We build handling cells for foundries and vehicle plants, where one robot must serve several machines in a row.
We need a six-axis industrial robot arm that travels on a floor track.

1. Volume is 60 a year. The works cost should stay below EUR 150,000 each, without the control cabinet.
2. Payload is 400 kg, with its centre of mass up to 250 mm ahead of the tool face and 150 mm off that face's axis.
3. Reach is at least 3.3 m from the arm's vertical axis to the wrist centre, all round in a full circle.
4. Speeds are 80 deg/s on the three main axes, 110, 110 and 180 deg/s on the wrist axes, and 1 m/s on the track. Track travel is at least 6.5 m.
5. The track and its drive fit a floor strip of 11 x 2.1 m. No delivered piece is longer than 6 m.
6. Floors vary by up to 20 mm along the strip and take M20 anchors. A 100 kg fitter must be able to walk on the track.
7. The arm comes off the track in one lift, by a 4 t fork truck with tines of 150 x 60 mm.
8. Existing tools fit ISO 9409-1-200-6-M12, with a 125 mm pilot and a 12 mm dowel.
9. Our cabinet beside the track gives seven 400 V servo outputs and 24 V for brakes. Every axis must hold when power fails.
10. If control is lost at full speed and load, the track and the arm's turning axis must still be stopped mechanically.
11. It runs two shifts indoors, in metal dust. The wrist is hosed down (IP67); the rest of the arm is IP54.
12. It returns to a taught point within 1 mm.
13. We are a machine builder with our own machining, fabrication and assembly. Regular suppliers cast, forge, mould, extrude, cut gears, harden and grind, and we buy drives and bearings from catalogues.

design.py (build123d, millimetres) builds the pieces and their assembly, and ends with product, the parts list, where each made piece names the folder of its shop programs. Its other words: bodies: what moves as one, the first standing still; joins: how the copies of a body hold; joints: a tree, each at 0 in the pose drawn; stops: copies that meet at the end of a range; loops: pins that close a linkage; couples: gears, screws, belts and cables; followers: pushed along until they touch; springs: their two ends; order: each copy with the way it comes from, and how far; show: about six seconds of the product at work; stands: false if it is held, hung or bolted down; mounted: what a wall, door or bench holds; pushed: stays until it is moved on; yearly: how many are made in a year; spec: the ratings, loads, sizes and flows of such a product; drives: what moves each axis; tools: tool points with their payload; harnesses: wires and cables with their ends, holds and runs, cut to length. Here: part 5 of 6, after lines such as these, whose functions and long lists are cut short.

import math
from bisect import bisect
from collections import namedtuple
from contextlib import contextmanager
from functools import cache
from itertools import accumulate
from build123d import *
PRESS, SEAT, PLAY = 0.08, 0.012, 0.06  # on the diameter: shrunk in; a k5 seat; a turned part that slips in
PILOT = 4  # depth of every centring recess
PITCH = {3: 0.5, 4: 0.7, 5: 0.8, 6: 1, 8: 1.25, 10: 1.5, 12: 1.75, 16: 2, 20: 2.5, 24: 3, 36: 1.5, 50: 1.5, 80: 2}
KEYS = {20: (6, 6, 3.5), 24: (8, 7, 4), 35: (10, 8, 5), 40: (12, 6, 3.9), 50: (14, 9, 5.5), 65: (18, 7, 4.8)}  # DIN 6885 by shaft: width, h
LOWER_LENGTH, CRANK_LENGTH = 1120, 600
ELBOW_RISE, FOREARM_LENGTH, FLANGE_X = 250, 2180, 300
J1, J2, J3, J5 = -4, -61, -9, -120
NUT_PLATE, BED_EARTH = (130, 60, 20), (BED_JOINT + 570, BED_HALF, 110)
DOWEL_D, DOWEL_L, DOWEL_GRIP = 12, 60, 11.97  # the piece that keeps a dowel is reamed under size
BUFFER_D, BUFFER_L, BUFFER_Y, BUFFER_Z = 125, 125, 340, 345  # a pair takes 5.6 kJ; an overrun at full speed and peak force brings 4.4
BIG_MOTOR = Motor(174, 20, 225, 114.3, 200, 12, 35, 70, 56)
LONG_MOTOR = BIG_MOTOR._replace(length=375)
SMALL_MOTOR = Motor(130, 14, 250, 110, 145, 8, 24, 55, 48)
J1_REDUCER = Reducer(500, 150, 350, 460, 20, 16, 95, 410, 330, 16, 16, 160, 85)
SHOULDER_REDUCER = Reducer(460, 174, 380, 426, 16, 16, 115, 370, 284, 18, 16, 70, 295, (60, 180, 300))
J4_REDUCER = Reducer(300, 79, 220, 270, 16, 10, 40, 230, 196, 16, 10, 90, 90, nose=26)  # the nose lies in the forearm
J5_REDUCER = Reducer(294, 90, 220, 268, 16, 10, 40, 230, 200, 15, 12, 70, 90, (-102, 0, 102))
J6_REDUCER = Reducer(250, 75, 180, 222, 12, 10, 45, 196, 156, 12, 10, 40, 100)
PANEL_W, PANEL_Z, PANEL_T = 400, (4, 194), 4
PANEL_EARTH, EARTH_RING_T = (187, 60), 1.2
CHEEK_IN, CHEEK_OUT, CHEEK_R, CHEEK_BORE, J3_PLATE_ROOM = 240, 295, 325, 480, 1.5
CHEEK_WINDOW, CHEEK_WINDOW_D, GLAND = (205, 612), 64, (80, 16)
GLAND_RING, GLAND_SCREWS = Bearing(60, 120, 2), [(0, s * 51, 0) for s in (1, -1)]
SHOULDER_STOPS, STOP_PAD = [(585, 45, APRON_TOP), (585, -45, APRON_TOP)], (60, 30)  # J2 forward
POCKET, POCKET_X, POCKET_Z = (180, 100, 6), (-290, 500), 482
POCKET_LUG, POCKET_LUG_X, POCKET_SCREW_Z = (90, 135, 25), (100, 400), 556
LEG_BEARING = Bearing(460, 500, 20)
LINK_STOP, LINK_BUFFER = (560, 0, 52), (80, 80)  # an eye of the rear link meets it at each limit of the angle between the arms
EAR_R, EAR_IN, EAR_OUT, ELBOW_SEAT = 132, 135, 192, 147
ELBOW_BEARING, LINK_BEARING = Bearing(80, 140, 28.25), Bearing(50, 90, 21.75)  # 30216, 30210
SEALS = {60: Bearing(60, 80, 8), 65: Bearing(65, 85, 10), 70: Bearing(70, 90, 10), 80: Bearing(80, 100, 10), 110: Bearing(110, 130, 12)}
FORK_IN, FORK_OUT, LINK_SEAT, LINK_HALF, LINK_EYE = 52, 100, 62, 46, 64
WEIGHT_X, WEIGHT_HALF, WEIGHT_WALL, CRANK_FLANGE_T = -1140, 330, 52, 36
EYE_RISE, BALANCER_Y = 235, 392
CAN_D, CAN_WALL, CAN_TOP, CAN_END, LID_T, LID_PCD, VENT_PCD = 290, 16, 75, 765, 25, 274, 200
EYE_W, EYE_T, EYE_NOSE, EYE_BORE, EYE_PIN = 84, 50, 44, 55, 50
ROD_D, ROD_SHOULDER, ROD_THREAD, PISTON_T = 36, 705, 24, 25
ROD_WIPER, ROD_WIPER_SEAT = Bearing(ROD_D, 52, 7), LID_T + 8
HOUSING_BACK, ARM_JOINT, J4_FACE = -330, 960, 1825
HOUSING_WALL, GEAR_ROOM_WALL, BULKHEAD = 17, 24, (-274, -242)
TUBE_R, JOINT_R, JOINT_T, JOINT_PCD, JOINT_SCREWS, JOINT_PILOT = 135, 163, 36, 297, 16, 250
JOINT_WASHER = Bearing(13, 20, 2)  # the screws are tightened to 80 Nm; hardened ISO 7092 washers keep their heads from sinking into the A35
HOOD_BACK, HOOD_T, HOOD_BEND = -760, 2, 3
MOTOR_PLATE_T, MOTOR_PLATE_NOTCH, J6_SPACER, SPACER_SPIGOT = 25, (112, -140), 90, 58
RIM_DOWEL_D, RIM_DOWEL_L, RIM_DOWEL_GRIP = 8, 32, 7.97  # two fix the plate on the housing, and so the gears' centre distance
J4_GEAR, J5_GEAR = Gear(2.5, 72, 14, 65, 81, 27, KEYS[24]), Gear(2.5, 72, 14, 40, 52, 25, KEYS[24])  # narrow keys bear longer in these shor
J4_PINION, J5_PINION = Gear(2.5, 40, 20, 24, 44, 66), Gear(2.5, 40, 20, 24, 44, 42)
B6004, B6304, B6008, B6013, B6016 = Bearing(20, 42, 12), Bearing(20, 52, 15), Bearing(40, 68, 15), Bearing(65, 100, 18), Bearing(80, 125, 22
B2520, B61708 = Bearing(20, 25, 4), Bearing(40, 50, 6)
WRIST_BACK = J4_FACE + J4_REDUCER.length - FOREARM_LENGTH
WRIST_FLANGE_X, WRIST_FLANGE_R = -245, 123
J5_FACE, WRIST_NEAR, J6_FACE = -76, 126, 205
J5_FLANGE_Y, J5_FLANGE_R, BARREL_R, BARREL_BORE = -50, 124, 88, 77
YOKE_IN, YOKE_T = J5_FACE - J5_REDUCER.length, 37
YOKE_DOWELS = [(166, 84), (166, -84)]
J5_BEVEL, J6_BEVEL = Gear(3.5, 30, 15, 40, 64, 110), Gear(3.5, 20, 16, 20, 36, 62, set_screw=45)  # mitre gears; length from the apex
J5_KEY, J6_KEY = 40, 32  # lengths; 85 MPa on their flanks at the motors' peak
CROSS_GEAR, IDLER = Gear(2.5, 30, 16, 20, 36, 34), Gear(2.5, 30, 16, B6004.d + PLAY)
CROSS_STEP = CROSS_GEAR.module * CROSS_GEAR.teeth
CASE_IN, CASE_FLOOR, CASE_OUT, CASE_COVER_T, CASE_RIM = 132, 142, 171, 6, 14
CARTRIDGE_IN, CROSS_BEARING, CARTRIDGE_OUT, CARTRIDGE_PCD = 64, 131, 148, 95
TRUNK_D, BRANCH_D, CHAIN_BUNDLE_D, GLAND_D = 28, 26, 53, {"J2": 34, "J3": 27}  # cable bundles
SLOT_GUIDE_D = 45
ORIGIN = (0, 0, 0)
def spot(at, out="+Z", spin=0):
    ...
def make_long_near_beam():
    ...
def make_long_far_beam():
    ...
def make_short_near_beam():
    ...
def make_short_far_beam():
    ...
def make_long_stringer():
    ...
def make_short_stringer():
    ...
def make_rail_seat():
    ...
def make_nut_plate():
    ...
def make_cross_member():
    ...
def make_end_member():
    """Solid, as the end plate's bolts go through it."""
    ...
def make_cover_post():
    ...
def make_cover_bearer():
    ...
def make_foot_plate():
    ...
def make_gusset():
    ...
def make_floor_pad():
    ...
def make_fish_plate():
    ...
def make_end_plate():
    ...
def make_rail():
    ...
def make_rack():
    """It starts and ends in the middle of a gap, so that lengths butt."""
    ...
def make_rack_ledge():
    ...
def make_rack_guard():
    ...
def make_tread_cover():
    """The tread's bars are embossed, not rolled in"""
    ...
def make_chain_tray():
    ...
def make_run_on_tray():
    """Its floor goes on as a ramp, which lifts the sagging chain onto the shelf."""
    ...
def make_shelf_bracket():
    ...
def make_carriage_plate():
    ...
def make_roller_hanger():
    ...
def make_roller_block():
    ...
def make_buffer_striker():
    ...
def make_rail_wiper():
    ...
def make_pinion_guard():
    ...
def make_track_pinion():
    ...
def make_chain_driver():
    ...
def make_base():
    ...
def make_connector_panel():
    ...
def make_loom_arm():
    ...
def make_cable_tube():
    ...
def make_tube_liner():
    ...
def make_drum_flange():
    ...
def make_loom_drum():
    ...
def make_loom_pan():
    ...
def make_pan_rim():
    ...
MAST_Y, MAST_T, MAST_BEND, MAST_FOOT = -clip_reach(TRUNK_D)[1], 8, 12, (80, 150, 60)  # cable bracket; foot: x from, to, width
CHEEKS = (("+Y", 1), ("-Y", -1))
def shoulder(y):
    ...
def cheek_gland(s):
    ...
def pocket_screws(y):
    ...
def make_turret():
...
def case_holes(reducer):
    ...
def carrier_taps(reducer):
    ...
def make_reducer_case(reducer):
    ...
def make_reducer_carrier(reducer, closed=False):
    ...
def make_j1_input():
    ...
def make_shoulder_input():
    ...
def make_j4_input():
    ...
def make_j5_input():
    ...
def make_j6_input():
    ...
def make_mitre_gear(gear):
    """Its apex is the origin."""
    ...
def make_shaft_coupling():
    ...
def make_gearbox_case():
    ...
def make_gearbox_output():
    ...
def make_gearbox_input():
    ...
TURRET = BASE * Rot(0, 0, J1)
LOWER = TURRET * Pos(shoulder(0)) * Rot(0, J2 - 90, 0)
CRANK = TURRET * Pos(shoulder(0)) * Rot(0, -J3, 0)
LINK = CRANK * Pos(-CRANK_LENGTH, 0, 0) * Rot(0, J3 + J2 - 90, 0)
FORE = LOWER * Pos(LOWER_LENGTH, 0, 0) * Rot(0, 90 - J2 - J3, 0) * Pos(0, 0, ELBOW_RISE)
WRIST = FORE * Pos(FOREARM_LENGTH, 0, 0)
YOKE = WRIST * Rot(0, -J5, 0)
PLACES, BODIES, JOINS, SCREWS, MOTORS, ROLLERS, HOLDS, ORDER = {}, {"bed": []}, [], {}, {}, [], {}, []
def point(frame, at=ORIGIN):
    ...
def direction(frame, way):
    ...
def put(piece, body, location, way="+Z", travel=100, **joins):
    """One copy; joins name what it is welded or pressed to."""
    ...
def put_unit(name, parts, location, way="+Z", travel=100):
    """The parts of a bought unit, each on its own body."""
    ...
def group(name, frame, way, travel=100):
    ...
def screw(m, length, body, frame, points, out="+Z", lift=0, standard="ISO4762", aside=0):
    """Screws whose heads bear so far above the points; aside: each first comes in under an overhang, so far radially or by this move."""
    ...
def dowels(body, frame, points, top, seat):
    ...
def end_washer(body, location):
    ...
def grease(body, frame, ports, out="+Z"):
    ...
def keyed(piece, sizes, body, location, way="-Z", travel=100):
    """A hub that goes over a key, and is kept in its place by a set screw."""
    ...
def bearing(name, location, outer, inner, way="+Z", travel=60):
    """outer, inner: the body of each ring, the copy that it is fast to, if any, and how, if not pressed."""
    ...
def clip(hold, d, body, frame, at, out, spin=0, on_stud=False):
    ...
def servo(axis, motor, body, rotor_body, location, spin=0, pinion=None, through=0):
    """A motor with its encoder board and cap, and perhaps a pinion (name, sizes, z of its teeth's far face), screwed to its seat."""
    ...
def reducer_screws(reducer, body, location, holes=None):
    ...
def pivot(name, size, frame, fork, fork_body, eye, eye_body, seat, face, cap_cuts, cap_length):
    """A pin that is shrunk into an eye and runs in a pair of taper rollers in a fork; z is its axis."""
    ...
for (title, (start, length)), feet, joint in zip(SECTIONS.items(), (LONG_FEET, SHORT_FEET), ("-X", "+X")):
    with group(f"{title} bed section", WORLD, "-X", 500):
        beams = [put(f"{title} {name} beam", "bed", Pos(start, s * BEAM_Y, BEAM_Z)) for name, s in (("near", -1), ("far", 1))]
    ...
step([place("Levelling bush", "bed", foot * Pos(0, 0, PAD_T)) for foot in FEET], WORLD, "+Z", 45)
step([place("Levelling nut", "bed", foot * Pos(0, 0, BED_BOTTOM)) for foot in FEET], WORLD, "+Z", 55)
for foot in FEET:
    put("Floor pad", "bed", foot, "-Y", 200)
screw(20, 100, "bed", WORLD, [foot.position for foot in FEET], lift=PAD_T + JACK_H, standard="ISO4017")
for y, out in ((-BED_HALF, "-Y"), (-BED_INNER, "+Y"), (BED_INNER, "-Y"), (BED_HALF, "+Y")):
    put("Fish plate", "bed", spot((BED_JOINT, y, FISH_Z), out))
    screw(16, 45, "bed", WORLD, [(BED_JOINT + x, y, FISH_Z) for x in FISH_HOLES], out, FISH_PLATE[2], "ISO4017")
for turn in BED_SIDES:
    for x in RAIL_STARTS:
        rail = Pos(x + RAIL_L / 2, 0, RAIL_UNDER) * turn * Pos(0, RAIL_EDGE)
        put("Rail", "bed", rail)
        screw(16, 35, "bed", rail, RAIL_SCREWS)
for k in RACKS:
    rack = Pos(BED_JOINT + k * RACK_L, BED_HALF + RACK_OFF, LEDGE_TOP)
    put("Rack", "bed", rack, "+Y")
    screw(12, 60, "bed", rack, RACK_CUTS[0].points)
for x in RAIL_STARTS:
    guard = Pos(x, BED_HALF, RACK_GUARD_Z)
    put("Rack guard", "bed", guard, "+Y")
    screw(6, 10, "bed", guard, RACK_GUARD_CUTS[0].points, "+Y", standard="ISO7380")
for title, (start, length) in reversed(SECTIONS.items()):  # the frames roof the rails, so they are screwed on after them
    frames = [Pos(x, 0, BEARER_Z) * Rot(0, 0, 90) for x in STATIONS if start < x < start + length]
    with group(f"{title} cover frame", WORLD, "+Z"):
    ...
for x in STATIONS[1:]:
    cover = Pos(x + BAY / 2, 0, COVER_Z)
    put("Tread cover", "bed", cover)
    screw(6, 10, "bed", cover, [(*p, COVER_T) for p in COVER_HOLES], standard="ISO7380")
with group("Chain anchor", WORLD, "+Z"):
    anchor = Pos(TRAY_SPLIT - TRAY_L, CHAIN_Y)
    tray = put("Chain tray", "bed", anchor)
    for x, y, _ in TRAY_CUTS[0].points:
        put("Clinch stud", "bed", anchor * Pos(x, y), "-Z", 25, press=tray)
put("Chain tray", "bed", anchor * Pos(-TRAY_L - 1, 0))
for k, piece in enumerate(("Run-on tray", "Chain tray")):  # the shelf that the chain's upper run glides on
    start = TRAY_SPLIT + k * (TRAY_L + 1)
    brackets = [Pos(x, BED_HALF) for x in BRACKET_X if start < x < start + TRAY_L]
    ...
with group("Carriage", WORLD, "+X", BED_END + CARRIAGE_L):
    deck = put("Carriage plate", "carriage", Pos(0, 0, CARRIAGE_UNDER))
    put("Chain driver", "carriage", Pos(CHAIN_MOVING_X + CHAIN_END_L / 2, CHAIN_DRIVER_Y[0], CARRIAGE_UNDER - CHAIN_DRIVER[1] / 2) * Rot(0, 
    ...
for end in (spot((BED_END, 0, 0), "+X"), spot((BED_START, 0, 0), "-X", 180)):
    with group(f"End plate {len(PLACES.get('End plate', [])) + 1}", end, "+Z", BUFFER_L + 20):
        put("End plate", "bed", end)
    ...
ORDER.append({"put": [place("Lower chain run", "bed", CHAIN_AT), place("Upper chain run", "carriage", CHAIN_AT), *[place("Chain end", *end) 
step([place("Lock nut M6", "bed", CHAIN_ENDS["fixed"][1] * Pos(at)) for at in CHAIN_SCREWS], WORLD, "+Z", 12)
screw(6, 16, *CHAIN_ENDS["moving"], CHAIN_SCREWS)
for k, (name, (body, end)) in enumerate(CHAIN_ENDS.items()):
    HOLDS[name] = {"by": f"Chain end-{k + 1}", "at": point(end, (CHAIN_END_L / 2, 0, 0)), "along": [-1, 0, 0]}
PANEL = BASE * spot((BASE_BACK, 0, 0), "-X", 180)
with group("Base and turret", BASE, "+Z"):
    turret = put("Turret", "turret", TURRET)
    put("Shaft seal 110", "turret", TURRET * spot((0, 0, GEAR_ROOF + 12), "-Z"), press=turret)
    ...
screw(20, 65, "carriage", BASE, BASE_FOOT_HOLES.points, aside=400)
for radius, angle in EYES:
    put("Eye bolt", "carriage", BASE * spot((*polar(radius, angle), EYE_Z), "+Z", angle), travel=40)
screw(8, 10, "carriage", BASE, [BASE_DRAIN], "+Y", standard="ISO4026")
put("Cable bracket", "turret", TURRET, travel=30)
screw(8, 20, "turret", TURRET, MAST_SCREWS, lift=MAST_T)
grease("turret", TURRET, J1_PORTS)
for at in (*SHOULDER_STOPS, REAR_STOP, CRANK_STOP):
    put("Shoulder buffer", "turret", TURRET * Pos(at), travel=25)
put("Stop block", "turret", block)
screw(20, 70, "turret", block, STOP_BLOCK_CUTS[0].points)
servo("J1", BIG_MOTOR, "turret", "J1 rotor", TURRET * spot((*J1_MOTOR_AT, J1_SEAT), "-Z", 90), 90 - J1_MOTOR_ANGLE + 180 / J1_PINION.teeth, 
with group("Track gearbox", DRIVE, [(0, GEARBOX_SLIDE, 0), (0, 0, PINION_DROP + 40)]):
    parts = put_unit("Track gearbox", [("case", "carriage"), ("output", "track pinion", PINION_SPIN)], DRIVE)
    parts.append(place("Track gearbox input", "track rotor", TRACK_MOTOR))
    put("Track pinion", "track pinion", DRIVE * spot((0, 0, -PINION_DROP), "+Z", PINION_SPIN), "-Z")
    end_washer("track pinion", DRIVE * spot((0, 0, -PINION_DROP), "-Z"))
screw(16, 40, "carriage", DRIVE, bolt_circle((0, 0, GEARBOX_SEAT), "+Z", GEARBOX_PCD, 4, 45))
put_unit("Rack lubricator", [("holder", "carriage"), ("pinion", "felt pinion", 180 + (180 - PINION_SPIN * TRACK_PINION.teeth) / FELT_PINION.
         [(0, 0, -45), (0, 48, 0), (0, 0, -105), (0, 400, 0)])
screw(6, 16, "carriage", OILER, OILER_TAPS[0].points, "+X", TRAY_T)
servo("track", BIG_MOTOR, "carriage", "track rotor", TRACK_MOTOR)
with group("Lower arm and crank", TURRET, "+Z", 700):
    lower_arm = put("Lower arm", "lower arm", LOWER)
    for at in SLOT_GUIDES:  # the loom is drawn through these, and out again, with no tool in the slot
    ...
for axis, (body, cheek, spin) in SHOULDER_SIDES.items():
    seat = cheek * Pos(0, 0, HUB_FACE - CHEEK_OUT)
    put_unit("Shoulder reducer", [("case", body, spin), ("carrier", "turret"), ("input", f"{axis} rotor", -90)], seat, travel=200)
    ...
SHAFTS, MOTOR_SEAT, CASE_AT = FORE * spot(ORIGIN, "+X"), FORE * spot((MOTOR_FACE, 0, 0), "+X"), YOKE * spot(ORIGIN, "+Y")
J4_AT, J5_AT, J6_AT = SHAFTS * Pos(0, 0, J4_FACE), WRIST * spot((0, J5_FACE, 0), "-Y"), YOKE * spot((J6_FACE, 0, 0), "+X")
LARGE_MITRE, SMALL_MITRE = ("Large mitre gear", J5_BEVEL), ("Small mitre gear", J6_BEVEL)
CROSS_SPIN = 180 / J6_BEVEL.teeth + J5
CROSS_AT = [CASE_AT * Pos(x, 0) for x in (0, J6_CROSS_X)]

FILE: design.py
with group("Forearm and wrist", LOWER, "-Z", 500):
    housing = put("Elbow housing", "forearm", FORE)
    put("Shaft seal 65", "forearm", SHAFTS * spot((0, 0, J4_SEALS_AT[0] + SEALS[65].width), "-Z"), press=housing)
    with group("J4 shaft", SHAFTS, "-Z", FOREARM_LENGTH + 100):
        shaft = put("J4 shaft", "J4 shaft", SHAFTS)
        bearing("Bearing 6013", SHAFTS * Pos(0, 0, BULKHEAD[0]), ("forearm", housing), ("J4 shaft", shaft), "-Z")
        retainer = SHAFTS * spot((0, 0, BULKHEAD[0]), "-Z")
        put("Bearing retainer", "forearm", retainer)
        put("Key 8x7x25", "J4 shaft", SHAFTS * Pos((J4_SHAFT.d - J5_SHAFT.d) / 2, 0, J4_SHAFT.keys[0][0]), "+X", 10)
        keyed("J4 gear", J4_GEAR, "J4 shaft", SHAFTS * Pos(0, 0, J4_SHAFT.start))
    screw(6, 12, "forearm", retainer, RETAINER_SCREWS)
    with group("Middle bearing", SHAFTS, "+Z", J4_SHAFT.end - MID_AT + 20):
        put("Middle plate", "forearm", SHAFTS * Pos(0, 0, MID_AT))
        retainer = SHAFTS * Pos(0, 0, MID_AT + MID_T)
        bearing("Bearing 6013", retainer * Pos(0, 0, -B6013.width), ("forearm",), ("J4 shaft",))
        put("Bearing retainer", "forearm", retainer)
        screw(6, 12, "forearm", retainer, RETAINER_SCREWS)
    forearm = put("Forearm", "forearm", FORE, "+X", J4_FACE - ARM_JOINT + 50)
    for x, y, z in JOINT_HOLES.points:
        put("Washer M12", "forearm", FORE * Pos(x + JOINT_T, y, z) * Rot(0, 90, 0), [(0, 0, 10), (-z, y, 0)])
    screw(12, 60, "forearm", FORE, JOINT_HOLES.points, "+X", JOINT_T + JOINT_WASHER.width, aside=200)
    put("Shaft seal 65", "forearm", SHAFTS * Pos(0, 0, J4_SEALS_AT[1]), travel=120, press=forearm)
    put("Key 18x7x40", "J4 shaft", SHAFTS * Pos(0, 0, J4_SHAFT.keys[1][0]), [(10, 0, 0), (0, 0, 60)])
    for piece, (out, at) in zip(("Grease nipple", "Grease plug"), J4_PORTS.items()):
        put(piece, "forearm", FORE * spot(at, out), travel=12)
    put_unit("J4 reducer", [("case", "forearm"), ("carrier", "wrist"), ("input", "J4 shaft")], J4_AT)
    reducer_screws(J4_REDUCER, "forearm", J4_AT)
    with group("Wrist body", WRIST, "+X"):
        wrist = put("Wrist body", "wrist", WRIST)
        bearing("Bearing 6008", WRIST * spot((WRIST_BEARING_X, 0, 0), "+X"), ("wrist", wrist), ("J5 shaft", "J5 shaft-1"), "-Z", 110)
        retainer = WRIST * spot((0, WRIST_NEAR, 0), "+Y")
        put("Shaft seal 80", "wrist", retainer * spot((0, 0, -B6016.width - 1), "-Z"), "-Z", press=wrist)
        bearing("Bearing 6016", retainer * Pos(0, 0, -B6016.width), ("wrist", wrist, "glue"), ("yoke",))
        put("Wrist retainer", "wrist", retainer)
        screw(6, 16, "wrist", retainer, WRIST_RETAINER_CUTS[0].points, standard="ISO10642")
        with group("Bearing sleeve", SHAFTS, "-Z"):
            sleeve = put("Bearing sleeve", "wrist", WRIST * spot((WRIST_BACK, 0, 0), "+X"))
            bearing("Bearing 6008", WRIST * spot((WRIST_BACK, 0, 0), "+X"), ("wrist", sleeve), ("J5 shaft", "J5 shaft-1"), "-Z")
    screw(10, 45, "wrist", WRIST, WRIST_FLANGE_HOLES.points, "+X", WRIST_FLANGE_X - WRIST_BACK, aside=200)
    for axis, sizes, steady, tube in (("J5", J5_SHAFT, "Bearing 61708", "J4 shaft"), ("J6", J6_SHAFT, "Bearing 2520", "J5 shaft")):
        body, keys = f"{axis} shaft", [f"Key {width}x{height}x{length}" for _, length, (width, height, _) in sizes.keys]
        with group(body, SHAFTS, "-Z", FOREARM_LENGTH + 400):
            shaft = put(body, body, SHAFTS)
            for z in STEADY_AT[::-1]:
                at, travel = SHAFTS * Pos(0, 0, z), z - sizes.start + 20
                outer, _ = bearing(steady, at, (tube,), (body, shaft, "glue"), "-Z", travel)
                put(f"{axis} steady sleeve", tube, at, "-Z", travel, glue=outer)
            put(keys[0], body, SHAFTS * Pos(0, 0, sizes.keys[0][0]), "+X", 10)
            if axis == "J5":
                put("Needle bearing", body, SHAFTS * Pos(0, 0, sizes.end - NEEDLE.width), press=shaft)
                keyed("J5 gear", J5_GEAR, body, SHAFTS * spot((0, 0, HOUSING_BACK + J5_GEAR.length), "-Z"), "+Z")
                bearing("Bearing 6008", SHAFTS * Pos(0, 0, sizes.start), ("forearm",), (body, shaft, "glue"), "-Z")
            else:
                put("Shaft collar", body, SHAFTS * Pos(0, 0, COLLAR_AT))
                keyed("Shaft coupling", COUPLING, body, SHAFTS * Pos(0, 0, COUPLING_AT))
        if axis == "J5":
            put("Gear spacer", body, SHAFTS * Pos(0, 0, FOREARM_LENGTH), [(0, 0, 143), (-220, 0, 0)])
        else:
            put("Thrust bearing", body, SHAFTS * Pos(0, 0, J5_TIP), [(0, 0, 45), (-220, 0, 0)])
        put(keys[1], body, SHAFTS * Pos(0, 0, sizes.keys[1][0]), [(5, 0, 0), (0, 0, 60), (-220, 0, 0)])
        apex, way_in = WRIST * spot(ORIGIN, "-X"), [(0, 0, -56), (-220, 0, 0)]
        if axis == "J5":
            keyed(*LARGE_MITRE, body, apex, way_in)
        else:
            put("Small mitre gear", body, apex, way_in)
            put("Mitre washer", body, SHAFTS * Pos(0, 0, J6_TIP), [(0, 0, 25), (-220, 0, 0)])
            screw(6, 20, body, SHAFTS * Pos(0, 0, J6_TIP), MITRE_WASHER_CUTS[0].points, standard="ISO10642", aside=(-220, 0, 0))
    for y, z in RIM_DOWELS:
        put("Rim dowel", "forearm", MOTOR_SEAT * Pos(y, z, MOTOR_PLATE_T - RIM_DOWEL_L / 2), "-Z", 30, press=housing)
    put("Motor plate", "forearm", MOTOR_SEAT, "-Z")
    screw(8, 45, "forearm", MOTOR_SEAT, [(y, z, 0) for y, z in RIM_SCREWS], "-Z")
    grease("forearm", MOTOR_SEAT, GEAR_ROOM_PORTS, "-Z")
    for axis, at, sizes in zip(("J4", "J5"), WRIST_MOTORS, (J4_PINION, J5_PINION)):
        servo(axis, SMALL_MOTOR, "forearm", f"{axis} rotor", MOTOR_SEAT * spot(at, "+Z", -90), 90 + 180 / sizes.teeth, (f"{axis} pinion", sizes, sizes.length + 8))
    put("Motor spacer", "forearm", MOTOR_SEAT * spot(ORIGIN, "-Z"), travel=320)
    servo("J6", SMALL_MOTOR, "forearm", "J6 shaft", MOTOR_SEAT * spot((0, 0, -J6_SPACER), "+Z", -90), 90, through=J6_SPACER)
    yoke_arm, seat = YOKE * spot((0, YOKE_IN, 0), "-Y"), WRIST * spot((0, YOKE_IN, 0), "+Y")
    with group("J5 reducer", J5_AT, "+Z", 140):
        put("Yoke arm", "yoke", yoke_arm)
        put_unit("J5 reducer", [("case", "yoke", -J5), ("carrier", "wrist"), ("input", "J5 input", -180 / J5_BEVEL.teeth)], seat)
        reducer_screws(J5_REDUCER, "yoke", seat * Rot(0, 0, -J5))
        keyed(*LARGE_MITRE, "J5 input", WRIST * spot(ORIGIN, "-Y", 180 / J5_BEVEL.teeth))
    screw(12, 45, "wrist", WRIST, J5_CARRIER_HOLES.points, "+Y", J5_FLANGE_Y - J5_FACE)
    grease("wrist", WRIST, WRIST_PORTS)
    with group("J6 unit", YOKE, "+X", 200):
        put("J6 housing", "yoke", YOKE)
        grease("yoke", YOKE, J6_PORTS)
        with group("J6 reducer", J6_AT, "+Z"):
            spin = 180 / J6_BEVEL.teeth - CROSS_SPIN
            put_unit("J6 reducer", [("case", "yoke"), ("carrier", "flange"), ("input", "J6 input", spin)], J6_AT)
            keyed(*SMALL_MITRE, "J6 input", YOKE * spot((J6_CROSS_X, 0, 0), "+X", spin))
        reducer_screws(J6_REDUCER, "yoke", J6_AT, case_holes(J6_REDUCER)[1:])
        put("Tool flange", "flange", J6_AT * Pos(0, 0, J6_REDUCER.length))
        screw(10, 25, "flange", J6_AT * Pos(0, 0, J6_REDUCER.length), FLANGE_HOLES.points)
    screw(12, 45, "yoke", yoke_arm, YOKE_HOLES.points)
    dowels("yoke", yoke_arm, YOKE_DOWELS, YOKE_T - 2, "J6 housing-1")
    with group("Gear case", CASE_AT, "+Z"):
        put("Gear case", "yoke", CASE_AT)
        pin = put("Idler pin", "yoke", CASE_AT * Pos(CROSS_STEP, 0))
        screw(8, 20, "yoke", CASE_AT, [(CROSS_STEP, 0, CASE_IN)], "-Z", standard="ISO10642")
    for k, at in enumerate(CROSS_AT):
        body, turning = f"cross shaft {k + 1}", at * Rot(0, 0, CROSS_SPIN)
        with group(f"Cartridge {k + 1}", at, "+Z", 170):
            sleeve = put("Bearing cartridge", "yoke", at)
            shaft = put("Cross shaft", body, turning, "+Z", 160)
            bearing("Bearing 6304", at * Pos(0, 0, CARTRIDGE_IN), ("yoke", sleeve), (body, shaft), "-Z")
            bearing("Bearing 6304", at * Pos(0, 0, CROSS_BEARING - B6304.width), ("yoke", sleeve), (body, shaft))
            put("Shim ring", body, at * Pos(0, 0, J6_BEVEL.length), "-Z")
            put("Shim ring", body, at * Pos(0, 0, CROSS_BEARING))
            for (z, *_), way in zip(CROSS_KEYS, (-50, 50)):
                put("Key 6x6x32", body, turning * Pos(0, 0, z), [(5, 0, 0), (0, 0, way)])
            keyed(*SMALL_MITRE, body, turning)
        screw(6, (16, 30)[k], "yoke", at, CARTRIDGE_CUTS[0].points, standard="ISO10642")
        put("Cross gear", body, turning * spot((0, 0, CROSS_END), "-Z"), "-Z")
        put("Circlip", body, at * Pos(0, 0, CROSS_END), travel=10)
    with group("Idler", CASE_AT, "+Z"):
        idler = put("Idler gear", "idler", CASE_AT * spot((CROSS_STEP, 0, IDLER_AT), "+Z", 180 / IDLER.teeth - CROSS_SPIN))
        bearing("Bearing 6004", CASE_AT * Pos(CROSS_STEP, 0, IDLER_AT + 2), ("idler", idler, "glue"), ("yoke", pin))
    put("Circlip", "yoke", CASE_AT * Pos(CROSS_STEP, 0, IDLER_GROOVE), travel=10)
    put("Gear cover", "yoke", CASE_AT * Pos(0, 0, CASE_OUT))
    grease("yoke", CASE_AT * Pos(0, 0, CASE_OUT), COVER_PORTS)
    screw(6, 16, "yoke", CASE_AT, [(x, y, CASE_OUT) for x, y in CASE_SCREWS], lift=CASE_COVER_T, standard="ISO7380")

# ---- elbow, rear link, counterweight
ELBOW = LOWER * spot((LOWER_LENGTH, 0, 0), "+Y")
LINK_PIVOTS = [CRANK * spot((-CRANK_LENGTH, 0, 0), "+Y"), FORE * spot((-CRANK_LENGTH, 0, -ELBOW_RISE), "+Y")]
pivot("Elbow", ELBOW_BEARING, ELBOW, lower_arm, "lower arm", housing, "forearm", ELBOW_SEAT, EAR_OUT, ELBOW_CAP_CUTS, 30)
link = put("Rear link", "link", LINK, "+X", LOWER_LENGTH + 200)
for frame, fork, body in zip(LINK_PIVOTS, (crank, housing), ("crank", "forearm")):
    pivot("Link", LINK_BEARING, frame, fork, body, link, "link", LINK_SEAT, FORK_OUT, LINK_CAP_CUTS, 20)
put("Counterweight", "crank", CRANK, "-X")
screw(20, 70, "crank", CRANK, WEIGHT_CUTS[1].points, "+X", CRANK_FLANGE_T, aside=200)

# ---- balancers
BALANCERS = {}
for name, s in (("left", 1), ("right", -1)):
    down = Vector(-ELBOW_FROM_STUD[0], 0, -ELBOW_FROM_STUD[1]).normalized()
    at = TURRET * Plane(Vector(shoulder(s * BALANCER_Y)) + Vector(0, 0, EYE_RISE) - down * BALANCER_SPAN, x_dir=Vector(0, 1, 0).cross(down), z_dir=down).location
    can_body, rod_body = f"{name} can", f"{name} rod"
    eyes = [at * spot((0, -EYE_T / 2, 0), "+Y", 90), at * spot((0, -EYE_T / 2, BALANCER_SPAN), "+Y", -90)]
    with group(f"{name} balancer", at, "+Y" if s > 0 else "-Y", 150):
        can = put("Balancer can", can_body, at * Pos(0, 0, CAN_TOP + LID_T))
        lid = put("Rod lid", can_body, at * Pos(0, 0, CAN_END - LID_T), weld=can)
        put("Rod bush", can_body, at * Pos(0, 0, CAN_END - LID_T + 2), press=lid)
        put("Rod wiper", can_body, at * spot((0, 0, CAN_END - LID_T + ROD_BOSS), "-Z"), "-Z", press=lid)
        spring = put("Balancer spring", can_body, at * Pos(0, 0, PISTON_AT), "-Z", CAN_END)
        with group(f"{name} rod", at, "-Z", BALANCER_SPAN):
            put("Balancer rod", rod_body, at * Pos(0, 0, PISTON_AT))
            put("Spring plate", rod_body, at * Pos(0, 0, PISTON_AT), "-Z")
            put("Lock nut M24", rod_body, at * spot((0, 0, PISTON_AT - PISTON_T), "-Z"))
        with group(f"{name} top lid", at, "-Z"):
            put("Top lid", can_body, at * Pos(0, 0, CAN_TOP))
            top_eye = put("Balancer eye", can_body, eyes[0], "+X")
            screw(24, 70, can_body, at, [(0, 0, CAN_TOP + LID_T + PILOT)], standard="ISO4017")
        screw(8, 40, can_body, at * Pos(0, 0, CAN_TOP), TOP_LID_CUTS[0].points, "-Z")
        rod_eye = put("Balancer eye", rod_body, eyes[1], "+X", 40)
        for eye, body, copy in zip(eyes, (can_body, rod_body), (top_eye, rod_eye)):
            put("Eye bush", body, eye * Pos(0, 0, 5), press=copy)
    for z, body in ((0, "forearm"), (BALANCER_SPAN, "turret")):
        end_washer(body, at * spot((0, s * (EYE_END - BALANCER_Y), z), "+Y" if s > 0 else "-Y"))
    BALANCERS[name] = at, spring

# ---- the loom above J1, hood and fork pockets
clip("turret", TRUNK_D, "turret", TURRET, MAST_CLIPS[0], "+Y", 90)
HOLDS["mast tie"] = {"tie": "Cable bracket-1", "at": point(TURRET, MAST_TIE), "along": direction(TURRET * Rot(0, -MAST_SLOPE, 0), "+X")}
clip("mast", BRANCH_D, "turret", TURRET * Pos(0, -MAST_T), MAST_CLIPS[1], "-Y", 48)
clip("arm", BRANCH_D, "lower arm", LOWER, ARM_CLIP, "-Y", 25)
clip("elbow", BRANCH_D, "forearm", MOTOR_SEAT, PLATE_CLIP, "-Y", 90)
for axis, (out, s) in zip(("J3", "J2"), CHEEKS):
    gland = TURRET * spot(cheek_gland(s), out)
    grommet = put(f"Split grommet {GLAND_D[axis]}", "turret", gland * Pos(0, 0, -GLAND[1]), travel=20, press=turret)
    put("Gland ring", "turret", gland, travel=10)
    screw(6, 12, "turret", gland, GLAND_SCREWS, lift=GLAND_RING.width)
    HOLDS[f"{axis} cheek"] = {"by": grommet, "at": point(gland, (0, 0, -GLAND[1] / 2)), "along": direction(gland, "+Z")}
EARTHS = {"carriage": PANEL * Pos(*PANEL_EARTH, PANEL_T), "bed": spot(BED_EARTH, "+Y")}  # each on a spot that is masked from paint
for body, at in EARTHS.items():
    put("Earth screw", body, at * Pos(0, 0, EARTH_RING_T), travel=22)
with group("Hood", MOTOR_SEAT, "+Y", 450):
    hood = put("Hood", "forearm", MOTOR_SEAT)
    put("Hood back", "forearm", MOTOR_SEAT * Pos(0, 0, HOOD_END), "-Z", weld=hood)
for cut in MOTOR_PLATE_CUTS[-2:]:
    screw(6, 12, "forearm", MOTOR_SEAT, cut.points, cut.out, HOOD_T)
for out, s in CHEEKS:
    with group(f"Fork pocket {out}", TURRET, out):
        tube = put("Fork pocket", "turret", TURRET * Pos(POCKET_X[0], s * (CHEEK_OUT + POCKET_LUG[2] + POCKET[0] / 2), POCKET_Z))
        for x in POCKET_LUG_X:
            put("Pocket lug", "turret", TURRET * spot((x, s * CHEEK_OUT, POCKET_SCREW_Z), out, 180 if s > 0 else 0), "-Z", weld=tube)
    screw(16, 50, "turret", TURRET, pocket_screws(s * CHEEK_OUT), out, POCKET_LUG[2])

if __name__ == "__main__":
    assembly = Compound(children=[
        *[at * make_long_near_beam() for at in PLACES["Long near beam"]],  # Long near beam
        *[at * make_long_far_beam() for at in PLACES["Long far beam"]],  # Long far beam
        *[at * make_nut_plate() for at in PLACES["Nut plate"]],  # Nut plate
        *[at * make_rail_seat() for at in PLACES["Rail seat"]],  # Rail seat
        *[at * make_end_member() for at in PLACES["End member"]],  # End member
        *[at * make_cover_post() for at in PLACES["Cover post"]],  # Cover post
        *[at * make_cover_bearer() for at in PLACES["Cover bearer"]],  # Cover bearer
        *[at * make_cross_member() for at in PLACES["Cross member"]],  # Cross member
        *[at * make_long_stringer() for at in PLACES["Long stringer"]],  # Long stringer
        *[at * make_foot_plate() for at in PLACES["Foot plate"]],  # Foot plate
        *[at * make_gusset() for at in PLACES["Gusset"]],  # Gusset
        *[at * make_rack_ledge() for at in PLACES["Rack ledge"]],  # Rack ledge
        *[at * make_short_near_beam() for at in PLACES["Short near beam"]],  # Short near beam
        *[at * make_short_far_beam() for at in PLACES["Short far beam"]],  # Short far beam
        *[at * make_short_stringer() for at in PLACES["Short stringer"]],  # Short stringer
        *[at * make_levelling_bush() for at in PLACES["Levelling bush"]],  # Levelling bush
        *[at * make_levelling_nut() for at in PLACES["Levelling nut"]],  # Levelling nut
        *[at * make_floor_pad() for at in PLACES["Floor pad"]],  # Floor pad
        *[at * make_screw("ISO4017", 20, 100) for at in PLACES["Hexagon bolt M20x100"]],  # Hexagon bolt M20x100
        *[at * make_fish_plate() for at in PLACES["Fish plate"]],  # Fish plate
        *[at * make_screw("ISO4017", 16, 45) for at in PLACES["Hexagon bolt M16x45"]],  # Hexagon bolt M16x45
        *[at * make_rail() for at in PLACES["Rail"]],  # Rail
        *[at * make_screw("ISO4762", 16, 35) for at in PLACES["Cap screw M16x35"]],  # Cap screw M16x35
        *[at * make_rack() for at in PLACES["Rack"]],  # Rack
        *[at * make_screw("ISO4762", 12, 60) for at in PLACES["Cap screw M12x60"]],  # Cap screw M12x60
        *[at * make_rack_guard() for at in PLACES["Rack guard"]],  # Rack guard
        *[at * make_screw("ISO7380", 6, 10) for at in PLACES["Button screw M6x10"]],  # Button screw M6x10
        *[at * make_tread_cover() for at in PLACES["Tread cover"]],  # Tread cover
        *[at * make_screw("ISO4762", 10, 30) for at in PLACES["Cap screw M10x30"]],  # Cap screw M10x30
        *[at * make_chain_tray() for at in PLACES["Chain tray"]],  # Chain tray
        *[at * make_pin(6, 20) for at in PLACES["Clinch stud"]],  # Clinch stud
        *[at * make_run_on_tray() for at in PLACES["Run-on tray"]],  # Run-on tray
        *[at * make_shelf_bracket() for at in PLACES["Shelf bracket"]],  # Shelf bracket
        *[at * make_screw("ISO4762", 10, 20) for at in PLACES["Cap screw M10x20"]],  # Cap screw M10x20
        *[at * make_carriage_plate() for at in PLACES["Carriage plate"]],  # Carriage plate
        *[at * make_chain_driver() for at in PLACES["Chain driver"]],  # Chain driver
        *[at * make_roller_hanger() for at in PLACES["Roller hanger"]],  # Roller hanger
        *[at * make_roller_block() for at in PLACES["Roller block"]],  # Roller block
        *[at * make_roller_stud() for at in PLACES["Track roller stud"]],  # Track roller stud
        *[at * make_roller() for at in PLACES["Track roller ring"]],  # Track roller ring
        *[at * make_nut(24) for at in PLACES["Roller nut"]],  # Roller nut
        *[at * make_screw("ISO4762", 20, 100) for at in PLACES["Cap screw M20x100"]],  # Cap screw M20x100
        *[at * make_pin(DOWEL_D + SEAT, DOWEL_L) for at in PLACES["Dowel pin"]],  # Dowel pin
        *[at * make_buffer_striker() for at in PLACES["Buffer striker"]],  # Buffer striker
        *[at * make_screw("ISO4762", 16, 50) for at in PLACES["Cap screw M16x50"]],  # Cap screw M16x50
        *[at * make_rail_wiper() for at in PLACES["Rail wiper"]],  # Rail wiper
        *[at * make_screw("ISO7380", 6, 16) for at in PLACES["Button screw M6x16"]],  # Button screw M6x16
        *[at * make_pinion_guard() for at in PLACES["Pinion guard"]],  # Pinion guard
        *[at * make_end_plate() for at in PLACES["End plate"]],  # End plate

        *[at * make_buffer(BUFFER_D, BUFFER_L, 12, 22) for at in PLACES["Track buffer"]],  # Track buffer
        *[at * make_screw("ISO4017", 16, 110) for at in PLACES["Hexagon bolt M16x110"]],  # Hexagon bolt M16x110
        *[at * make_nut(16) for at in PLACES["Nut M16"]],  # Nut M16
        *[at * make_energy_chain(False) for at in PLACES["Lower chain run"]],  # Lower chain run
        *[at * make_energy_chain(True) for at in PLACES["Upper chain run"]],  # Upper chain run
        *[at * make_chain_end() for at in PLACES["Chain end"]],  # Chain end
        *[at * make_nylon_nut(6) for at in PLACES["Lock nut M6"]],  # Lock nut M6
        *[at * make_screw("ISO4762", 6, 16) for at in PLACES["Cap screw M6x16"]],  # Cap screw M6x16
        *[at * make_turret() for at in PLACES["Turret"]],  # Turret
        *[at * make_shaft_seal(*SEALS[110]) for at in PLACES["Shaft seal 110"]],  # Shaft seal 110
        *[at * make_reducer_case(J1_REDUCER) for at in PLACES["J1 reducer case"]],  # J1 reducer case
        *[at * make_reducer_carrier(J1_REDUCER) for at in PLACES["J1 reducer carrier"]],  # J1 reducer carrier
        *[at * make_j1_input() for at in PLACES["J1 reducer input"]],  # J1 reducer input
        *[at * make_centre_gear() for at in PLACES["Centre gear"]],  # Centre gear
        *[at * make_screw("ISO4762", 8, 40) for at in PLACES["Cap screw M8x40"]],  # Cap screw M8x40
        *[at * make_screw("ISO4762", 16, 120) for at in PLACES["Cap screw M16x120"]],  # Cap screw M16x120
        *[at * make_base() for at in PLACES["Base"]],  # Base
        *[at * make_screw("ISO4762", 16, 60) for at in PLACES["Cap screw M16x60"]],  # Cap screw M16x60
        *[at * make_cable_tube() for at in PLACES["Cable tube"]],  # Cable tube
        *[at * make_tube_liner() for at in PLACES["Tube liner"]],  # Tube liner
        *[at * make_drum_flange() for at in PLACES["Drum flange"]],  # Drum flange
        *[at * make_loom_drum() for at in PLACES["Loom drum"]],  # Loom drum
        *[at * make_loom_pan() for at in PLACES["Loom pan"]],  # Loom pan
        *[at * make_pan_rim() for at in PLACES["Pan rim"]],  # Pan rim
        *[at * make_screw("ISO10642", 6, 20) for at in PLACES["Countersunk screw M6x20"]],  # Countersunk screw M6x20
        *[at * make_screw("ISO4762", 20, 65) for at in PLACES["Cap screw M20x65"]],  # Cap screw M20x65
        *[at * make_eye_bolt() for at in PLACES["Eye bolt"]],  # Eye bolt
        *[at * make_screw("ISO4026", 8, 10) for at in PLACES["Set screw M8x10"]],  # Set screw M8x10
        *[at * make_p_clip(TRUNK_D) for at in PLACES["P-clip 28"]],  # P-clip 28
        *[at * make_screw("ISO4762", 6, 10) for at in PLACES["Cap screw M6x10"]],  # Cap screw M6x10
        *[at * make_screw("ISO4762", 16, 55) for at in PLACES["Cap screw M16x55"]],  # Cap screw M16x55
        *[at * make_cable_bracket() for at in PLACES["Cable bracket"]],  # Cable bracket
        *[at * make_screw("ISO4762", 8, 20) for at in PLACES["Cap screw M8x20"]],  # Cap screw M8x20
        *[at * make_p_clip(BRANCH_D) for at in PLACES["P-clip 26"]],  # P-clip 26
        *[at * make_sleeve(GLAND_D["J3"], GLAND[0] + PRESS, GLAND[1]) for at in PLACES["Split grommet 27"]],  # Split grommet 27
        *[at * make_sleeve(GLAND_D["J2"], GLAND[0] + PRESS, GLAND[1]) for at in PLACES["Split grommet 34"]],  # Split grommet 34
        *[at * make_gland_ring() for at in PLACES["Gland ring"]],  # Gland ring
        *[at * make_grease_nipple() for at in PLACES["Grease nipple"]],  # Grease nipple
        *[at * make_screw("ISO4762", 6, 8) for at in PLACES["Grease plug"]],  # Grease plug
        *[at * make_buffer(*STOP_PAD, 10, 20) for at in PLACES["Shoulder buffer"]],  # Shoulder buffer
        *[at * make_stop_pin() for at in PLACES["Stop pin"]],  # Stop pin
        *[at * make_stop_dog() for at in PLACES["Stop dog"]],  # Stop dog
        *[at * make_stop_block() for at in PLACES["Stop block"]],  # Stop block
        *[at * make_screw("ISO4762", 16, 65) for at in PLACES["Cap screw M16x65"]],  # Cap screw M16x65
        *[at * make_motor_stator(BIG_MOTOR) for at in PLACES["Large motor stator"]],  # Large motor stator
        *[at * make_motor_rotor(BIG_MOTOR) for at in PLACES["Large motor rotor"]],  # Large motor rotor
        *[at * make_motor_brake(BIG_MOTOR) for at in PLACES["Large motor brake"]],  # Large motor brake
        *[at * make_j1_pinion() for at in PLACES["J1 pinion"]],  # J1 pinion
        *[at * make_encoder_board() for at in PLACES["Encoder board"]],  # Encoder board
        *[at * make_screw("ISO4762", 3, 8) for at in PLACES["Cap screw M3x8"]],  # Cap screw M3x8
        *[at * make_large_cap_gasket() for at in PLACES["Large cap gasket"]],  # Large cap gasket
        *[at * make_large_encoder_cap() for at in PLACES["Large encoder cap"]],  # Large encoder cap
        *[at * make_screw("ISO4762", 4, 12) for at in PLACES["Cap screw M4x12"]],  # Cap screw M4x12
        *[at * make_screw("ISO4762", 12, 40) for at in PLACES["Cap screw M12x40"]],  # Cap screw M12x40
        *[at * make_gearbox_case() for at in PLACES["Track gearbox case"]],  # Track gearbox case
        *[at * make_gearbox_output() for at in PLACES["Track gearbox output"]],  # Track gearbox output
        *[at * make_gearbox_input() for at in PLACES["Track gearbox input"]],  # Track gearbox input
        *[at * make_track_pinion() for at in PLACES["Track pinion"]],  # Track pinion
        *[at * make_end_washer() for at in PLACES["End washer"]],  # End washer
        *[at * make_screw("ISO4762", 16, 40) for at in PLACES["Cap screw M16x40"]],  # Cap screw M16x40
        *[at * make_lubricator() for at in PLACES["Rack lubricator holder"]],  # Rack lubricator holder
        *[at * make_felt_pinion() for at in PLACES["Rack lubricator pinion"]],  # Rack lubricator pinion
        *[at * make_lower_arm() for at in PLACES["Lower arm"]],  # Lower arm
        *[at * make_p_clip(SLOT_GUIDE_D) for at in PLACES["Cable guide 45"]],  # Cable guide 45
        *[at * make_buffer(*LINK_BUFFER, 12, 22) for at in PLACES["Link buffer"]],  # Link buffer
        *[at * make_outer_ring(LEG_BEARING) for at in PLACES["Leg bearing outer ring"]],  # Leg bearing outer ring
        *[at * make_inner_ring(LEG_BEARING) for at in PLACES["Leg bearing inner ring"]],  # Leg bearing inner ring
        *[at * make_crank() for at in PLACES["Crank"]],  # Crank
        *[at * make_reducer_case(SHOULDER_REDUCER) for at in PLACES["Shoulder reducer case"]],  # Shoulder reducer case
        *[at * make_reducer_carrier(SHOULDER_REDUCER) for at in PLACES["Shoulder reducer carrier"]],  # Shoulder reducer carrier
        *[at * make_shoulder_input() for at in PLACES["Shoulder reducer input"]],  # Shoulder reducer input
        *[at * make_screw("ISO4762", 16, 140) for at in PLACES["Cap screw M16x140"]],  # Cap screw M16x140
        *[at * make_shoulder_plate() for at in PLACES["Shoulder plate"]],  # Shoulder plate
        *[at * make_balancer_stud() for at in PLACES["Balancer stud"]],  # Balancer stud
        *[at * make_screw("ISO4026", 24, 30) for at in PLACES["Set screw M24x30"]],  # Set screw M24x30
        *[at * make_motor_stator(LONG_MOTOR) for at in PLACES["Long motor stator"]],  # Long motor stator
        *[at * make_motor_rotor(LONG_MOTOR) for at in PLACES["Long motor rotor"]],  # Long motor rotor
        *[at * make_motor_brake(LONG_MOTOR) for at in PLACES["Long motor brake"]],  # Long motor brake
        *[at * make_elbow_housing() for at in PLACES["Elbow housing"]],  # Elbow housing
        *[at * make_shaft_seal(*SEALS[65]) for at in PLACES["Shaft seal 65"]],  # Shaft seal 65
        *[at * make_j4_shaft() for at in PLACES["J4 shaft"]],  # J4 shaft
        *[at * make_outer_ring(B6013) for at in PLACES["Bearing 6013 outer ring"]],  # Bearing 6013 outer ring
        *[at * make_inner_ring(B6013) for at in PLACES["Bearing 6013 inner ring"]],  # Bearing 6013 inner ring
        *[at * make_bearing_retainer() for at in PLACES["Bearing retainer"]],  # Bearing retainer
        *[at * make_key(40, 25, KEYS[24]) for at in PLACES["Key 8x7x25"]],  # Key 8x7x25
        *[at * make_j4_gear() for at in PLACES["J4 gear"]],  # J4 gear
        *[at * make_screw("ISO4026", 6, 8) for at in PLACES["Set screw M6x8"]],  # Set screw M6x8
        *[at * make_screw("ISO4762", 6, 12) for at in PLACES["Cap screw M6x12"]],  # Cap screw M6x12
        *[at * make_middle_plate() for at in PLACES["Middle plate"]],  # Middle plate
        *[at * make_forearm() for at in PLACES["Forearm"]],  # Forearm
        *[at * make_washer(*JOINT_WASHER) for at in PLACES["Washer M12"]],  # Washer M12
        *[at * make_key(65, 40) for at in PLACES["Key 18x7x40"]],  # Key 18x7x40
        *[at * make_reducer_case(J4_REDUCER) for at in PLACES["J4 reducer case"]],  # J4 reducer case
        *[at * make_reducer_carrier(J4_REDUCER) for at in PLACES["J4 reducer carrier"]],  # J4 reducer carrier
        *[at * make_j4_input() for at in PLACES["J4 reducer input"]],  # J4 reducer input
        *[at * make_screw("ISO4762", 10, 60) for at in PLACES["Cap screw M10x60"]],  # Cap screw M10x60
        *[at * make_wrist_body() for at in PLACES["Wrist body"]],  # Wrist body
        *[at * make_outer_ring(B6008) for at in PLACES["Bearing 6008 outer ring"]],  # Bearing 6008 outer ring
        *[at * make_inner_ring(B6008) for at in PLACES["Bearing 6008 inner ring"]],  # Bearing 6008 inner ring
        *[at * make_shaft_seal(*SEALS[80]) for at in PLACES["Shaft seal 80"]],  # Shaft seal 80
        *[at * make_outer_ring(B6016) for at in PLACES["Bearing 6016 outer ring"]],  # Bearing 6016 outer ring
        *[at * make_inner_ring(B6016) for at in PLACES["Bearing 6016 inner ring"]],  # Bearing 6016 inner ring
        *[at * make_wrist_retainer() for at in PLACES["Wrist retainer"]],  # Wrist retainer
        *[at * make_screw("ISO10642", 6, 16) for at in PLACES["Countersunk screw M6x16"]],  # Countersunk screw M6x16
        *[at * make_bearing_sleeve() for at in PLACES["Bearing sleeve"]],  # Bearing sleeve
        *[at * make_screw("ISO4762", 10, 45) for at in PLACES["Cap screw M10x45"]],  # Cap screw M10x45
        *[at * make_j5_shaft() for at in PLACES["J5 shaft"]],  # J5 shaft
        *[at * make_outer_ring(B61708) for at in PLACES["Bearing 61708 outer ring"]],  # Bearing 61708 outer ring
        *[at * make_inner_ring(B61708) for at in PLACES["Bearing 61708 inner ring"]],  # Bearing 61708 inner ring
        *[at * make_sleeve(B61708.d, J4_SHAFT.bore + STEADY_SQUEEZE, B61708.width) for at in PLACES["J5 steady sleeve"]],  # J5 steady sleeve
        *[at * make_sleeve(NEEDLE.bore + PLAY, NEEDLE.d, NEEDLE.width) for at in PLACES["Needle bearing"]],  # Needle bearing
        *[at * make_j5_gear() for at in PLACES["J5 gear"]],  # J5 gear
        *[at * make_screw("ISO4026", 6, 6) for at in PLACES["Set screw M6x6"]],  # Set screw M6x6
        *[at * make_gear_spacer() for at in PLACES["Gear spacer"]],  # Gear spacer
        *[at * make_key(40, J5_KEY) for at in PLACES["Key 12x6x40"]],  # Key 12x6x40
        *[at * make_mitre_gear(J5_BEVEL) for at in PLACES["Large mitre gear"]],  # Large mitre gear
        *[at * make_j6_shaft() for at in PLACES["J6 shaft"]],  # J6 shaft
        *[at * make_outer_ring(B2520) for at in PLACES["Bearing 2520 outer ring"]],  # Bearing 2520 outer ring
        *[at * make_inner_ring(B2520) for at in PLACES["Bearing 2520 inner ring"]],  # Bearing 2520 inner ring
        *[at * make_sleeve(B2520.d, J5_SHAFT.bore + STEADY_SQUEEZE, B2520.width) for at in PLACES["J6 steady sleeve"]],  # J6 steady sleeve
        *[at * make_key(20, J6_KEY) for at in PLACES["Key 6x6x32"]],  # Key 6x6x32
        *[at * make_ring(COLLAR) for at in PLACES["Shaft collar"]],  # Shaft collar
        *[at * make_shaft_coupling() for at in PLACES["Shaft coupling"]],  # Shaft coupling
        *[at * make_ring(THRUST) for at in PLACES["Thrust bearing"]],  # Thrust bearing
        *[at * make_mitre_gear(J6_BEVEL) for at in PLACES["Small mitre gear"]],  # Small mitre gear
        *[at * make_mitre_washer() for at in PLACES["Mitre washer"]],  # Mitre washer
        *[at * make_pin(RIM_DOWEL_D + SEAT, RIM_DOWEL_L) for at in PLACES["Rim dowel"]],  # Rim dowel
        *[at * make_motor_plate() for at in PLACES["Motor plate"]],  # Motor plate
        *[at * make_screw("ISO4762", 8, 45) for at in PLACES["Cap screw M8x45"]],  # Cap screw M8x45
        *[at * make_motor_stator(SMALL_MOTOR) for at in PLACES["Small motor stator"]],  # Small motor stator
        *[at * make_motor_rotor(SMALL_MOTOR) for at in PLACES["Small motor rotor"]],  # Small motor rotor
        *[at * make_motor_brake(SMALL_MOTOR) for at in PLACES["Small motor brake"]],  # Small motor brake
        *[at * make_j4_pinion() for at in PLACES["J4 pinion"]],  # J4 pinion
        *[at * make_small_cap_gasket() for at in PLACES["Small cap gasket"]],  # Small cap gasket
        *[at * make_small_encoder_cap() for at in PLACES["Small encoder cap"]],  # Small encoder cap
        *[at * make_screw("ISO4762", 8, 30) for at in PLACES["Cap screw M8x30"]],  # Cap screw M8x30
        *[at * make_j5_pinion() for at in PLACES["J5 pinion"]],  # J5 pinion
        *[at * make_motor_spacer() for at in PLACES["Motor spacer"]],  # Motor spacer
        *[at * make_screw("ISO4762", 8, 120) for at in PLACES["Cap screw M8x120"]],  # Cap screw M8x120
        *[at * make_yoke_arm() for at in PLACES["Yoke arm"]],  # Yoke arm
        *[at * make_reducer_case(J5_REDUCER) for at in PLACES["J5 reducer case"]],  # J5 reducer case
        *[at * make_reducer_carrier(J5_REDUCER) for at in PLACES["J5 reducer carrier"]],  # J5 reducer carrier
        *[at * make_j5_input() for at in PLACES["J5 reducer input"]],  # J5 reducer input
        *[at * make_screw("ISO4762", 12, 45) for at in PLACES["Cap screw M12x45"]],  # Cap screw M12x45
        *[at * make_j6_housing() for at in PLACES["J6 housing"]],  # J6 housing
        *[at * make_reducer_case(J6_REDUCER) for at in PLACES["J6 reducer case"]],  # J6 reducer case
        *[at * make_reducer_carrier(J6_REDUCER, True) for at in PLACES["J6 reducer carrier"]],  # J6 reducer carrier
        *[at * make_j6_input() for at in PLACES["J6 reducer input"]],  # J6 reducer input
        *[at * make_tool_flange() for at in PLACES["Tool flange"]],  # Tool flange
        *[at * make_screw("ISO4762", 10, 25) for at in PLACES["Cap screw M10x25"]],  # Cap screw M10x25
        *[at * make_gear_case() for at in PLACES["Gear case"]],  # Gear case
        *[at * make_idler_pin() for at in PLACES["Idler pin"]],  # Idler pin
        *[at * make_screw("ISO10642", 8, 20) for at in PLACES["Countersunk screw M8x20"]],  # Countersunk screw M8x20
        *[at * make_bearing_cartridge() for at in PLACES["Bearing cartridge"]],  # Bearing cartridge
        *[at * make_cross_shaft() for at in PLACES["Cross shaft"]],  # Cross shaft
        *[at * make_outer_ring(B6304) for at in PLACES["Bearing 6304 outer ring"]],  # Bearing 6304 outer ring
        *[at * make_inner_ring(B6304) for at in PLACES["Bearing 6304 inner ring"]],  # Bearing 6304 inner ring
        *[at * make_ring(SHIM) for at in PLACES["Shim ring"]],  # Shim ring
        *[at * make_cross_gear() for at in PLACES["Cross gear"]],  # Cross gear
        *[at * make_circlip() for at in PLACES["Circlip"]],  # Circlip
        *[at * make_screw("ISO10642", 6, 30) for at in PLACES["Countersunk screw M6x30"]],  # Countersunk screw M6x30
        *[at * make_idler_gear() for at in PLACES["Idler gear"]],  # Idler gear
        *[at * make_outer_ring(B6004) for at in PLACES["Bearing 6004 outer ring"]],  # Bearing 6004 outer ring
        *[at * make_inner_ring(B6004) for at in PLACES["Bearing 6004 inner ring"]],  # Bearing 6004 inner ring
        *[at * make_gear_cover() for at in PLACES["Gear cover"]],  # Gear cover
        *[at * make_elbow_pin() for at in PLACES["Elbow pin"]],  # Elbow pin
        *[at * make_elbow_spacer() for at in PLACES["Elbow spacer"]],  # Elbow spacer
        *[at * make_taper_cup(ELBOW_BEARING) for at in PLACES["Elbow bearing outer ring"]],  # Elbow bearing outer ring
        *[at * make_taper_cone(ELBOW_BEARING) for at in PLACES["Elbow bearing inner ring"]],  # Elbow bearing inner ring
        *[at * make_lock_nut(80, 100, 16) for at in PLACES["Elbow lock nut"]],  # Elbow lock nut
        *[at * make_elbow_cap() for at in PLACES["Elbow cap"]],  # Elbow cap
        *[at * make_shaft_seal(*SEALS[70]) for at in PLACES["Shaft seal 70"]],  # Shaft seal 70
        *[at * make_screw("ISO10642", 8, 30) for at in PLACES["Countersunk screw M8x30"]],  # Countersunk screw M8x30
        *[at * make_rear_link() for at in PLACES["Rear link"]],  # Rear link
        *[at * make_link_pin() for at in PLACES["Link pin"]],  # Link pin
        *[at * make_shaft_seal(*SEALS[60]) for at in PLACES["Shaft seal 60"]],  # Shaft seal 60
        *[at * make_link_spacer() for at in PLACES["Link spacer"]],  # Link spacer
        *[at * make_taper_cup(LINK_BEARING) for at in PLACES["Link bearing outer ring"]],  # Link bearing outer ring
        *[at * make_taper_cone(LINK_BEARING) for at in PLACES["Link bearing inner ring"]],  # Link bearing inner ring
        *[at * make_lock_nut(50, 68, 13) for at in PLACES["Link lock nut"]],  # Link lock nut
        *[at * make_link_cap() for at in PLACES["Link cap"]],  # Link cap
        *[at * make_counterweight() for at in PLACES["Counterweight"]],  # Counterweight
        *[at * make_screw("ISO4762", 20, 70) for at in PLACES["Cap screw M20x70"]],  # Cap screw M20x70
        *[at * make_balancer_can() for at in PLACES["Balancer can"]],  # Balancer can
        *[at * make_rod_lid() for at in PLACES["Rod lid"]],  # Rod lid
        *[at * make_sleeve(ROD_D, ROD_D + 4 + PRESS, 30) for at in PLACES["Rod bush"]],  # Rod bush
        *[at * make_shaft_seal(*ROD_WIPER) for at in PLACES["Rod wiper"]],  # Rod wiper
        *[at * make_balancer_spring() for at in PLACES["Balancer spring"]],  # Balancer spring
        *[at * make_balancer_rod() for at in PLACES["Balancer rod"]],  # Balancer rod
        *[at * make_spring_plate() for at in PLACES["Spring plate"]],  # Spring plate
        *[at * make_nylon_nut(24) for at in PLACES["Lock nut M24"]],  # Lock nut M24
        *[at * make_top_lid() for at in PLACES["Top lid"]],  # Top lid
        *[at * make_balancer_eye() for at in PLACES["Balancer eye"]],  # Balancer eye
        *[at * make_screw("ISO4017", 24, 70) for at in PLACES["Hexagon bolt M24x70"]],  # Hexagon bolt M24x70
        *[at * make_sleeve(EYE_PIN, EYE_BORE + PRESS, 40) for at in PLACES["Eye bush"]],  # Eye bush
        *[at * make_connector_panel() for at in PLACES["Connector panel"]],  # Connector panel
        *[at * make_loom_arm() for at in PLACES["Loom arm"]],  # Loom arm
        *[at * make_panel_unit(43, 93, 28) for at in PLACES["Power socket"]],  # Power socket
        *[at * make_screw("ISO4762", 4, 8) for at in PLACES["Cap screw M4x8"]],  # Cap screw M4x8
        *[at * make_panel_unit(43, 93, 28) for at in PLACES["Bulkhead socket"]],  # Bulkhead socket
        *[at * make_panel_unit(70, 93, 40) for at in PLACES["Battery box"]],  # Battery box
        *[at * make_screw("ISO4762", 8, 20) for at in PLACES["Earth screw"]],  # Earth screw
        *[at * make_hood() for at in PLACES["Hood"]],  # Hood
        *[at * make_hood_back() for at in PLACES["Hood back"]],  # Hood back
        *[at * make_fork_pocket() for at in PLACES["Fork pocket"]],  # Fork pocket
        *[at * make_pocket_lug() for at in PLACES["Pocket lug"]],  # Pocket lug
    ])

# ================================================================ product
YELLOW, WHITE, GREY, BLACK = "#f6d200 paint", "#dcdee6 paint", "#4a4952 paint", "#1d1c21 paint"
S235, S355, IRON, GEAR_STEEL, ALLOY, A356, A6061 = "mild steel S235", "structural steel S355", "ductile iron", "case-hardening steel 16MnCr5", "alloy steel 42CrMo4", "aluminium A356", "aluminium 6061-T6"
MADE = [
    (S235, WHITE, ["Long near beam", "Long far beam", "Short near beam", "Short far beam", "Rail seat", "Nut plate", "Cross member", "End member", "Cover post", "Cover bearer",
                   "Long stringer", "Short stringer", "Foot plate", "Gusset", "Floor pad", "Fish plate", "End plate", "Rack ledge", "Chain tray", "Run-on tray", "Shelf bracket",
                   "Chain driver", "Rack guard", "Pinion guard"]),
    (S355, WHITE, ["Carriage plate", "Roller hanger"]),
    ("steel C45", "ground steel", ["Rail", "Rack"]),
    ("steel C45", "blackened steel", ["Roller block", "Stop block", "Tool flange", "End washer"]),
    ("aluminium 5052-H32", "aluminium", ["Tread cover", "Drum flange", "Loom drum"]),
    ("stainless steel 304", "stainless steel", ["Loom pan", "Pan rim"]),
    (IRON, GREY, ["Base"]),
    (IRON, YELLOW, ["Turret", "Shoulder plate", "Lower arm", "Crank", "Rear link", "Wrist body", "Yoke arm", "J6 housing"]),
    ("cast iron", YELLOW, ["Counterweight"]),
    (A356, YELLOW, ["Elbow housing", "Forearm"]),
    (A6061, YELLOW, ["Motor plate", "Motor spacer", "Gear case", "Elbow cap", "Link cap"]),
    (GEAR_STEEL, "steel", ["Track pinion", "Centre gear", "J1 pinion", "J4 gear", "J5 gear", "J4 pinion", "J5 pinion", "Cross gear", "Idler gear"]),
    (ALLOY, "steel", ["Elbow pin", "Link pin", "Balancer stud", "Balancer rod", "J4 shaft", "J5 shaft", "J6 shaft", "Cross shaft", "Idler pin", "Elbow spacer", "Link spacer"]),
    (ALLOY, "blackened steel", ["Stop pin"]),
    ("acetal (POM)", "black plastic", ["Tube liner"]),
    (S355, "steel", ["Cable tube", "Bearing cartridge", "Bearing sleeve", "Bearing retainer", "Wrist retainer", "Gear spacer", "Mitre washer"]),
    (IRON, "steel", ["Spring plate"]),
    (A6061, "aluminium", ["Middle plate"]),
    (S355, YELLOW, ["Balancer can", "Top lid", "Rod lid", "Balancer eye"]),
    ("spring steel", "blackened steel", ["Balancer spring"]),
    ("steel DC01", YELLOW, ["Hood", "Hood back", "Gland ring"]),
    (S235, YELLOW, ["Gear cover", "Cable bracket"]),
    (S235, GREY, ["Connector panel", "Loom arm"]),
    (S355, GREY, ["Stop dog"]),
    (S355, BLACK, ["Fork pocket", "Pocket lug", "Buffer striker"]),
    ("rubber NBR", "black rubber", ["Rail wiper", "Large cap gasket", "Small cap gasket"]),
    ("PC-ABS", "#d3142a plastic", ["Large encoder cap", "Small encoder cap"]),
    ("FR4", "green plastic", ["Encoder board"])]


def thread(male, d, start, end, pitch=None):
    return [{"male": male, "d": d, "pitch": pitch or PITCH[d], "from": [0, 0, start], "to": [0, 0, end]}]


def tapped(cuts):
    return [{"male": False, "d": c.d, "pitch": PITCH[c.d], "from": list(p), "to": point(spot(p, c.out), (0, 0, -c.depth))} for c in cuts for p in c.points]


def bought(name, finish, grams, threads=(), material="steel"):
    return {"bought": name, "finish": finish, "material": material, "grams": grams, **({"threads": threads} if threads else {})}


def unit(title, name, **parts):
    return {f"{title} {part.replace('_', ' ')}": bought(name, *data) for part, data in parts.items()}


def motor_unit(title, name, motor, kilograms):
    stator, rotor, brake = (1000 * kg for kg in kilograms)
    return unit(title, name, stator=(BLACK, stator, tapped(motor_taps(motor))), rotor=("steel", rotor), brake=("zinc steel", brake))


def reducer_unit(title, kind, reducer, torque, kilograms, input_taps=()):
    case, carrier, sun = (1000 * kg for kg in kilograms)
    return unit(title, f"{kind} reducer {reducer.d} x {reducer.length + reducer.nose}, {reducer.ratio}:1, {torque} Nm, with main bearings and seals",
                case=(BLACK, case), carrier=("blackened steel", carrier, tapped(carrier_taps(reducer))), input=("steel", sun, tapped(input_taps)))


def bearing_unit(title, kind, size, grams):
    return unit(title, f"{kind}, {size.bore} x {size.d} x {size.width}", outer_ring=("ground steel", grams / 2, (), "bearing steel 100Cr6"), inner_ring=("ground steel", grams / 2, (), "bearing steel 100Cr6"))


PIECES = {
    **{name: {"folder": name.lower().replace(" ", "_").replace("-", "_"), "material": material, "finish": finish} for material, finish, names in MADE for name in names},
    **{name: {"bought": size, "finish": "zinc steel" if size in ("ISO4762 M20x65", "ISO7380 M6x10", "ISO4017 M16x45", "ISO4017 M16x110") else "blackened steel"} for name, size in SCREWS.items()},
    "Nut M16": {"bought": "ISO4032 M16"}, "Roller nut": {"bought": "ISO4032 M24x1.5"}, "Lock nut M24": {"bought": "ISO7040 M24"}, "Lock nut M6": {"bought": "ISO7040 M6"},
    "Clinch stud": {"bought": "STUD M6x20"}, "Earth screw": {"bought": "ISO4762 M8x20", "finish": "zinc steel"}, "Grease plug": {"bought": "ISO4762 M6x8", "finish": "blackened steel"},
    "Washer M12": bought("hardened washer 13 x 20 x 2, steel 300 HV, ISO 7092", "blackened steel", 2.8),
    "Dowel pin": bought("hardened dowel pin 12 m6 x 60, steel, ISO 8734", "ground steel", 53),
    "Rim dowel": bought("hardened dowel pin 8 m6 x 32, steel, ISO 8734", "ground steel", 13),
    "Circlip": {**bought("shaft circlip DIN 471 20 x 1.2, groove 19 x 1.3", "blackened steel", 1.3, (), "spring steel"), "flexible": True},
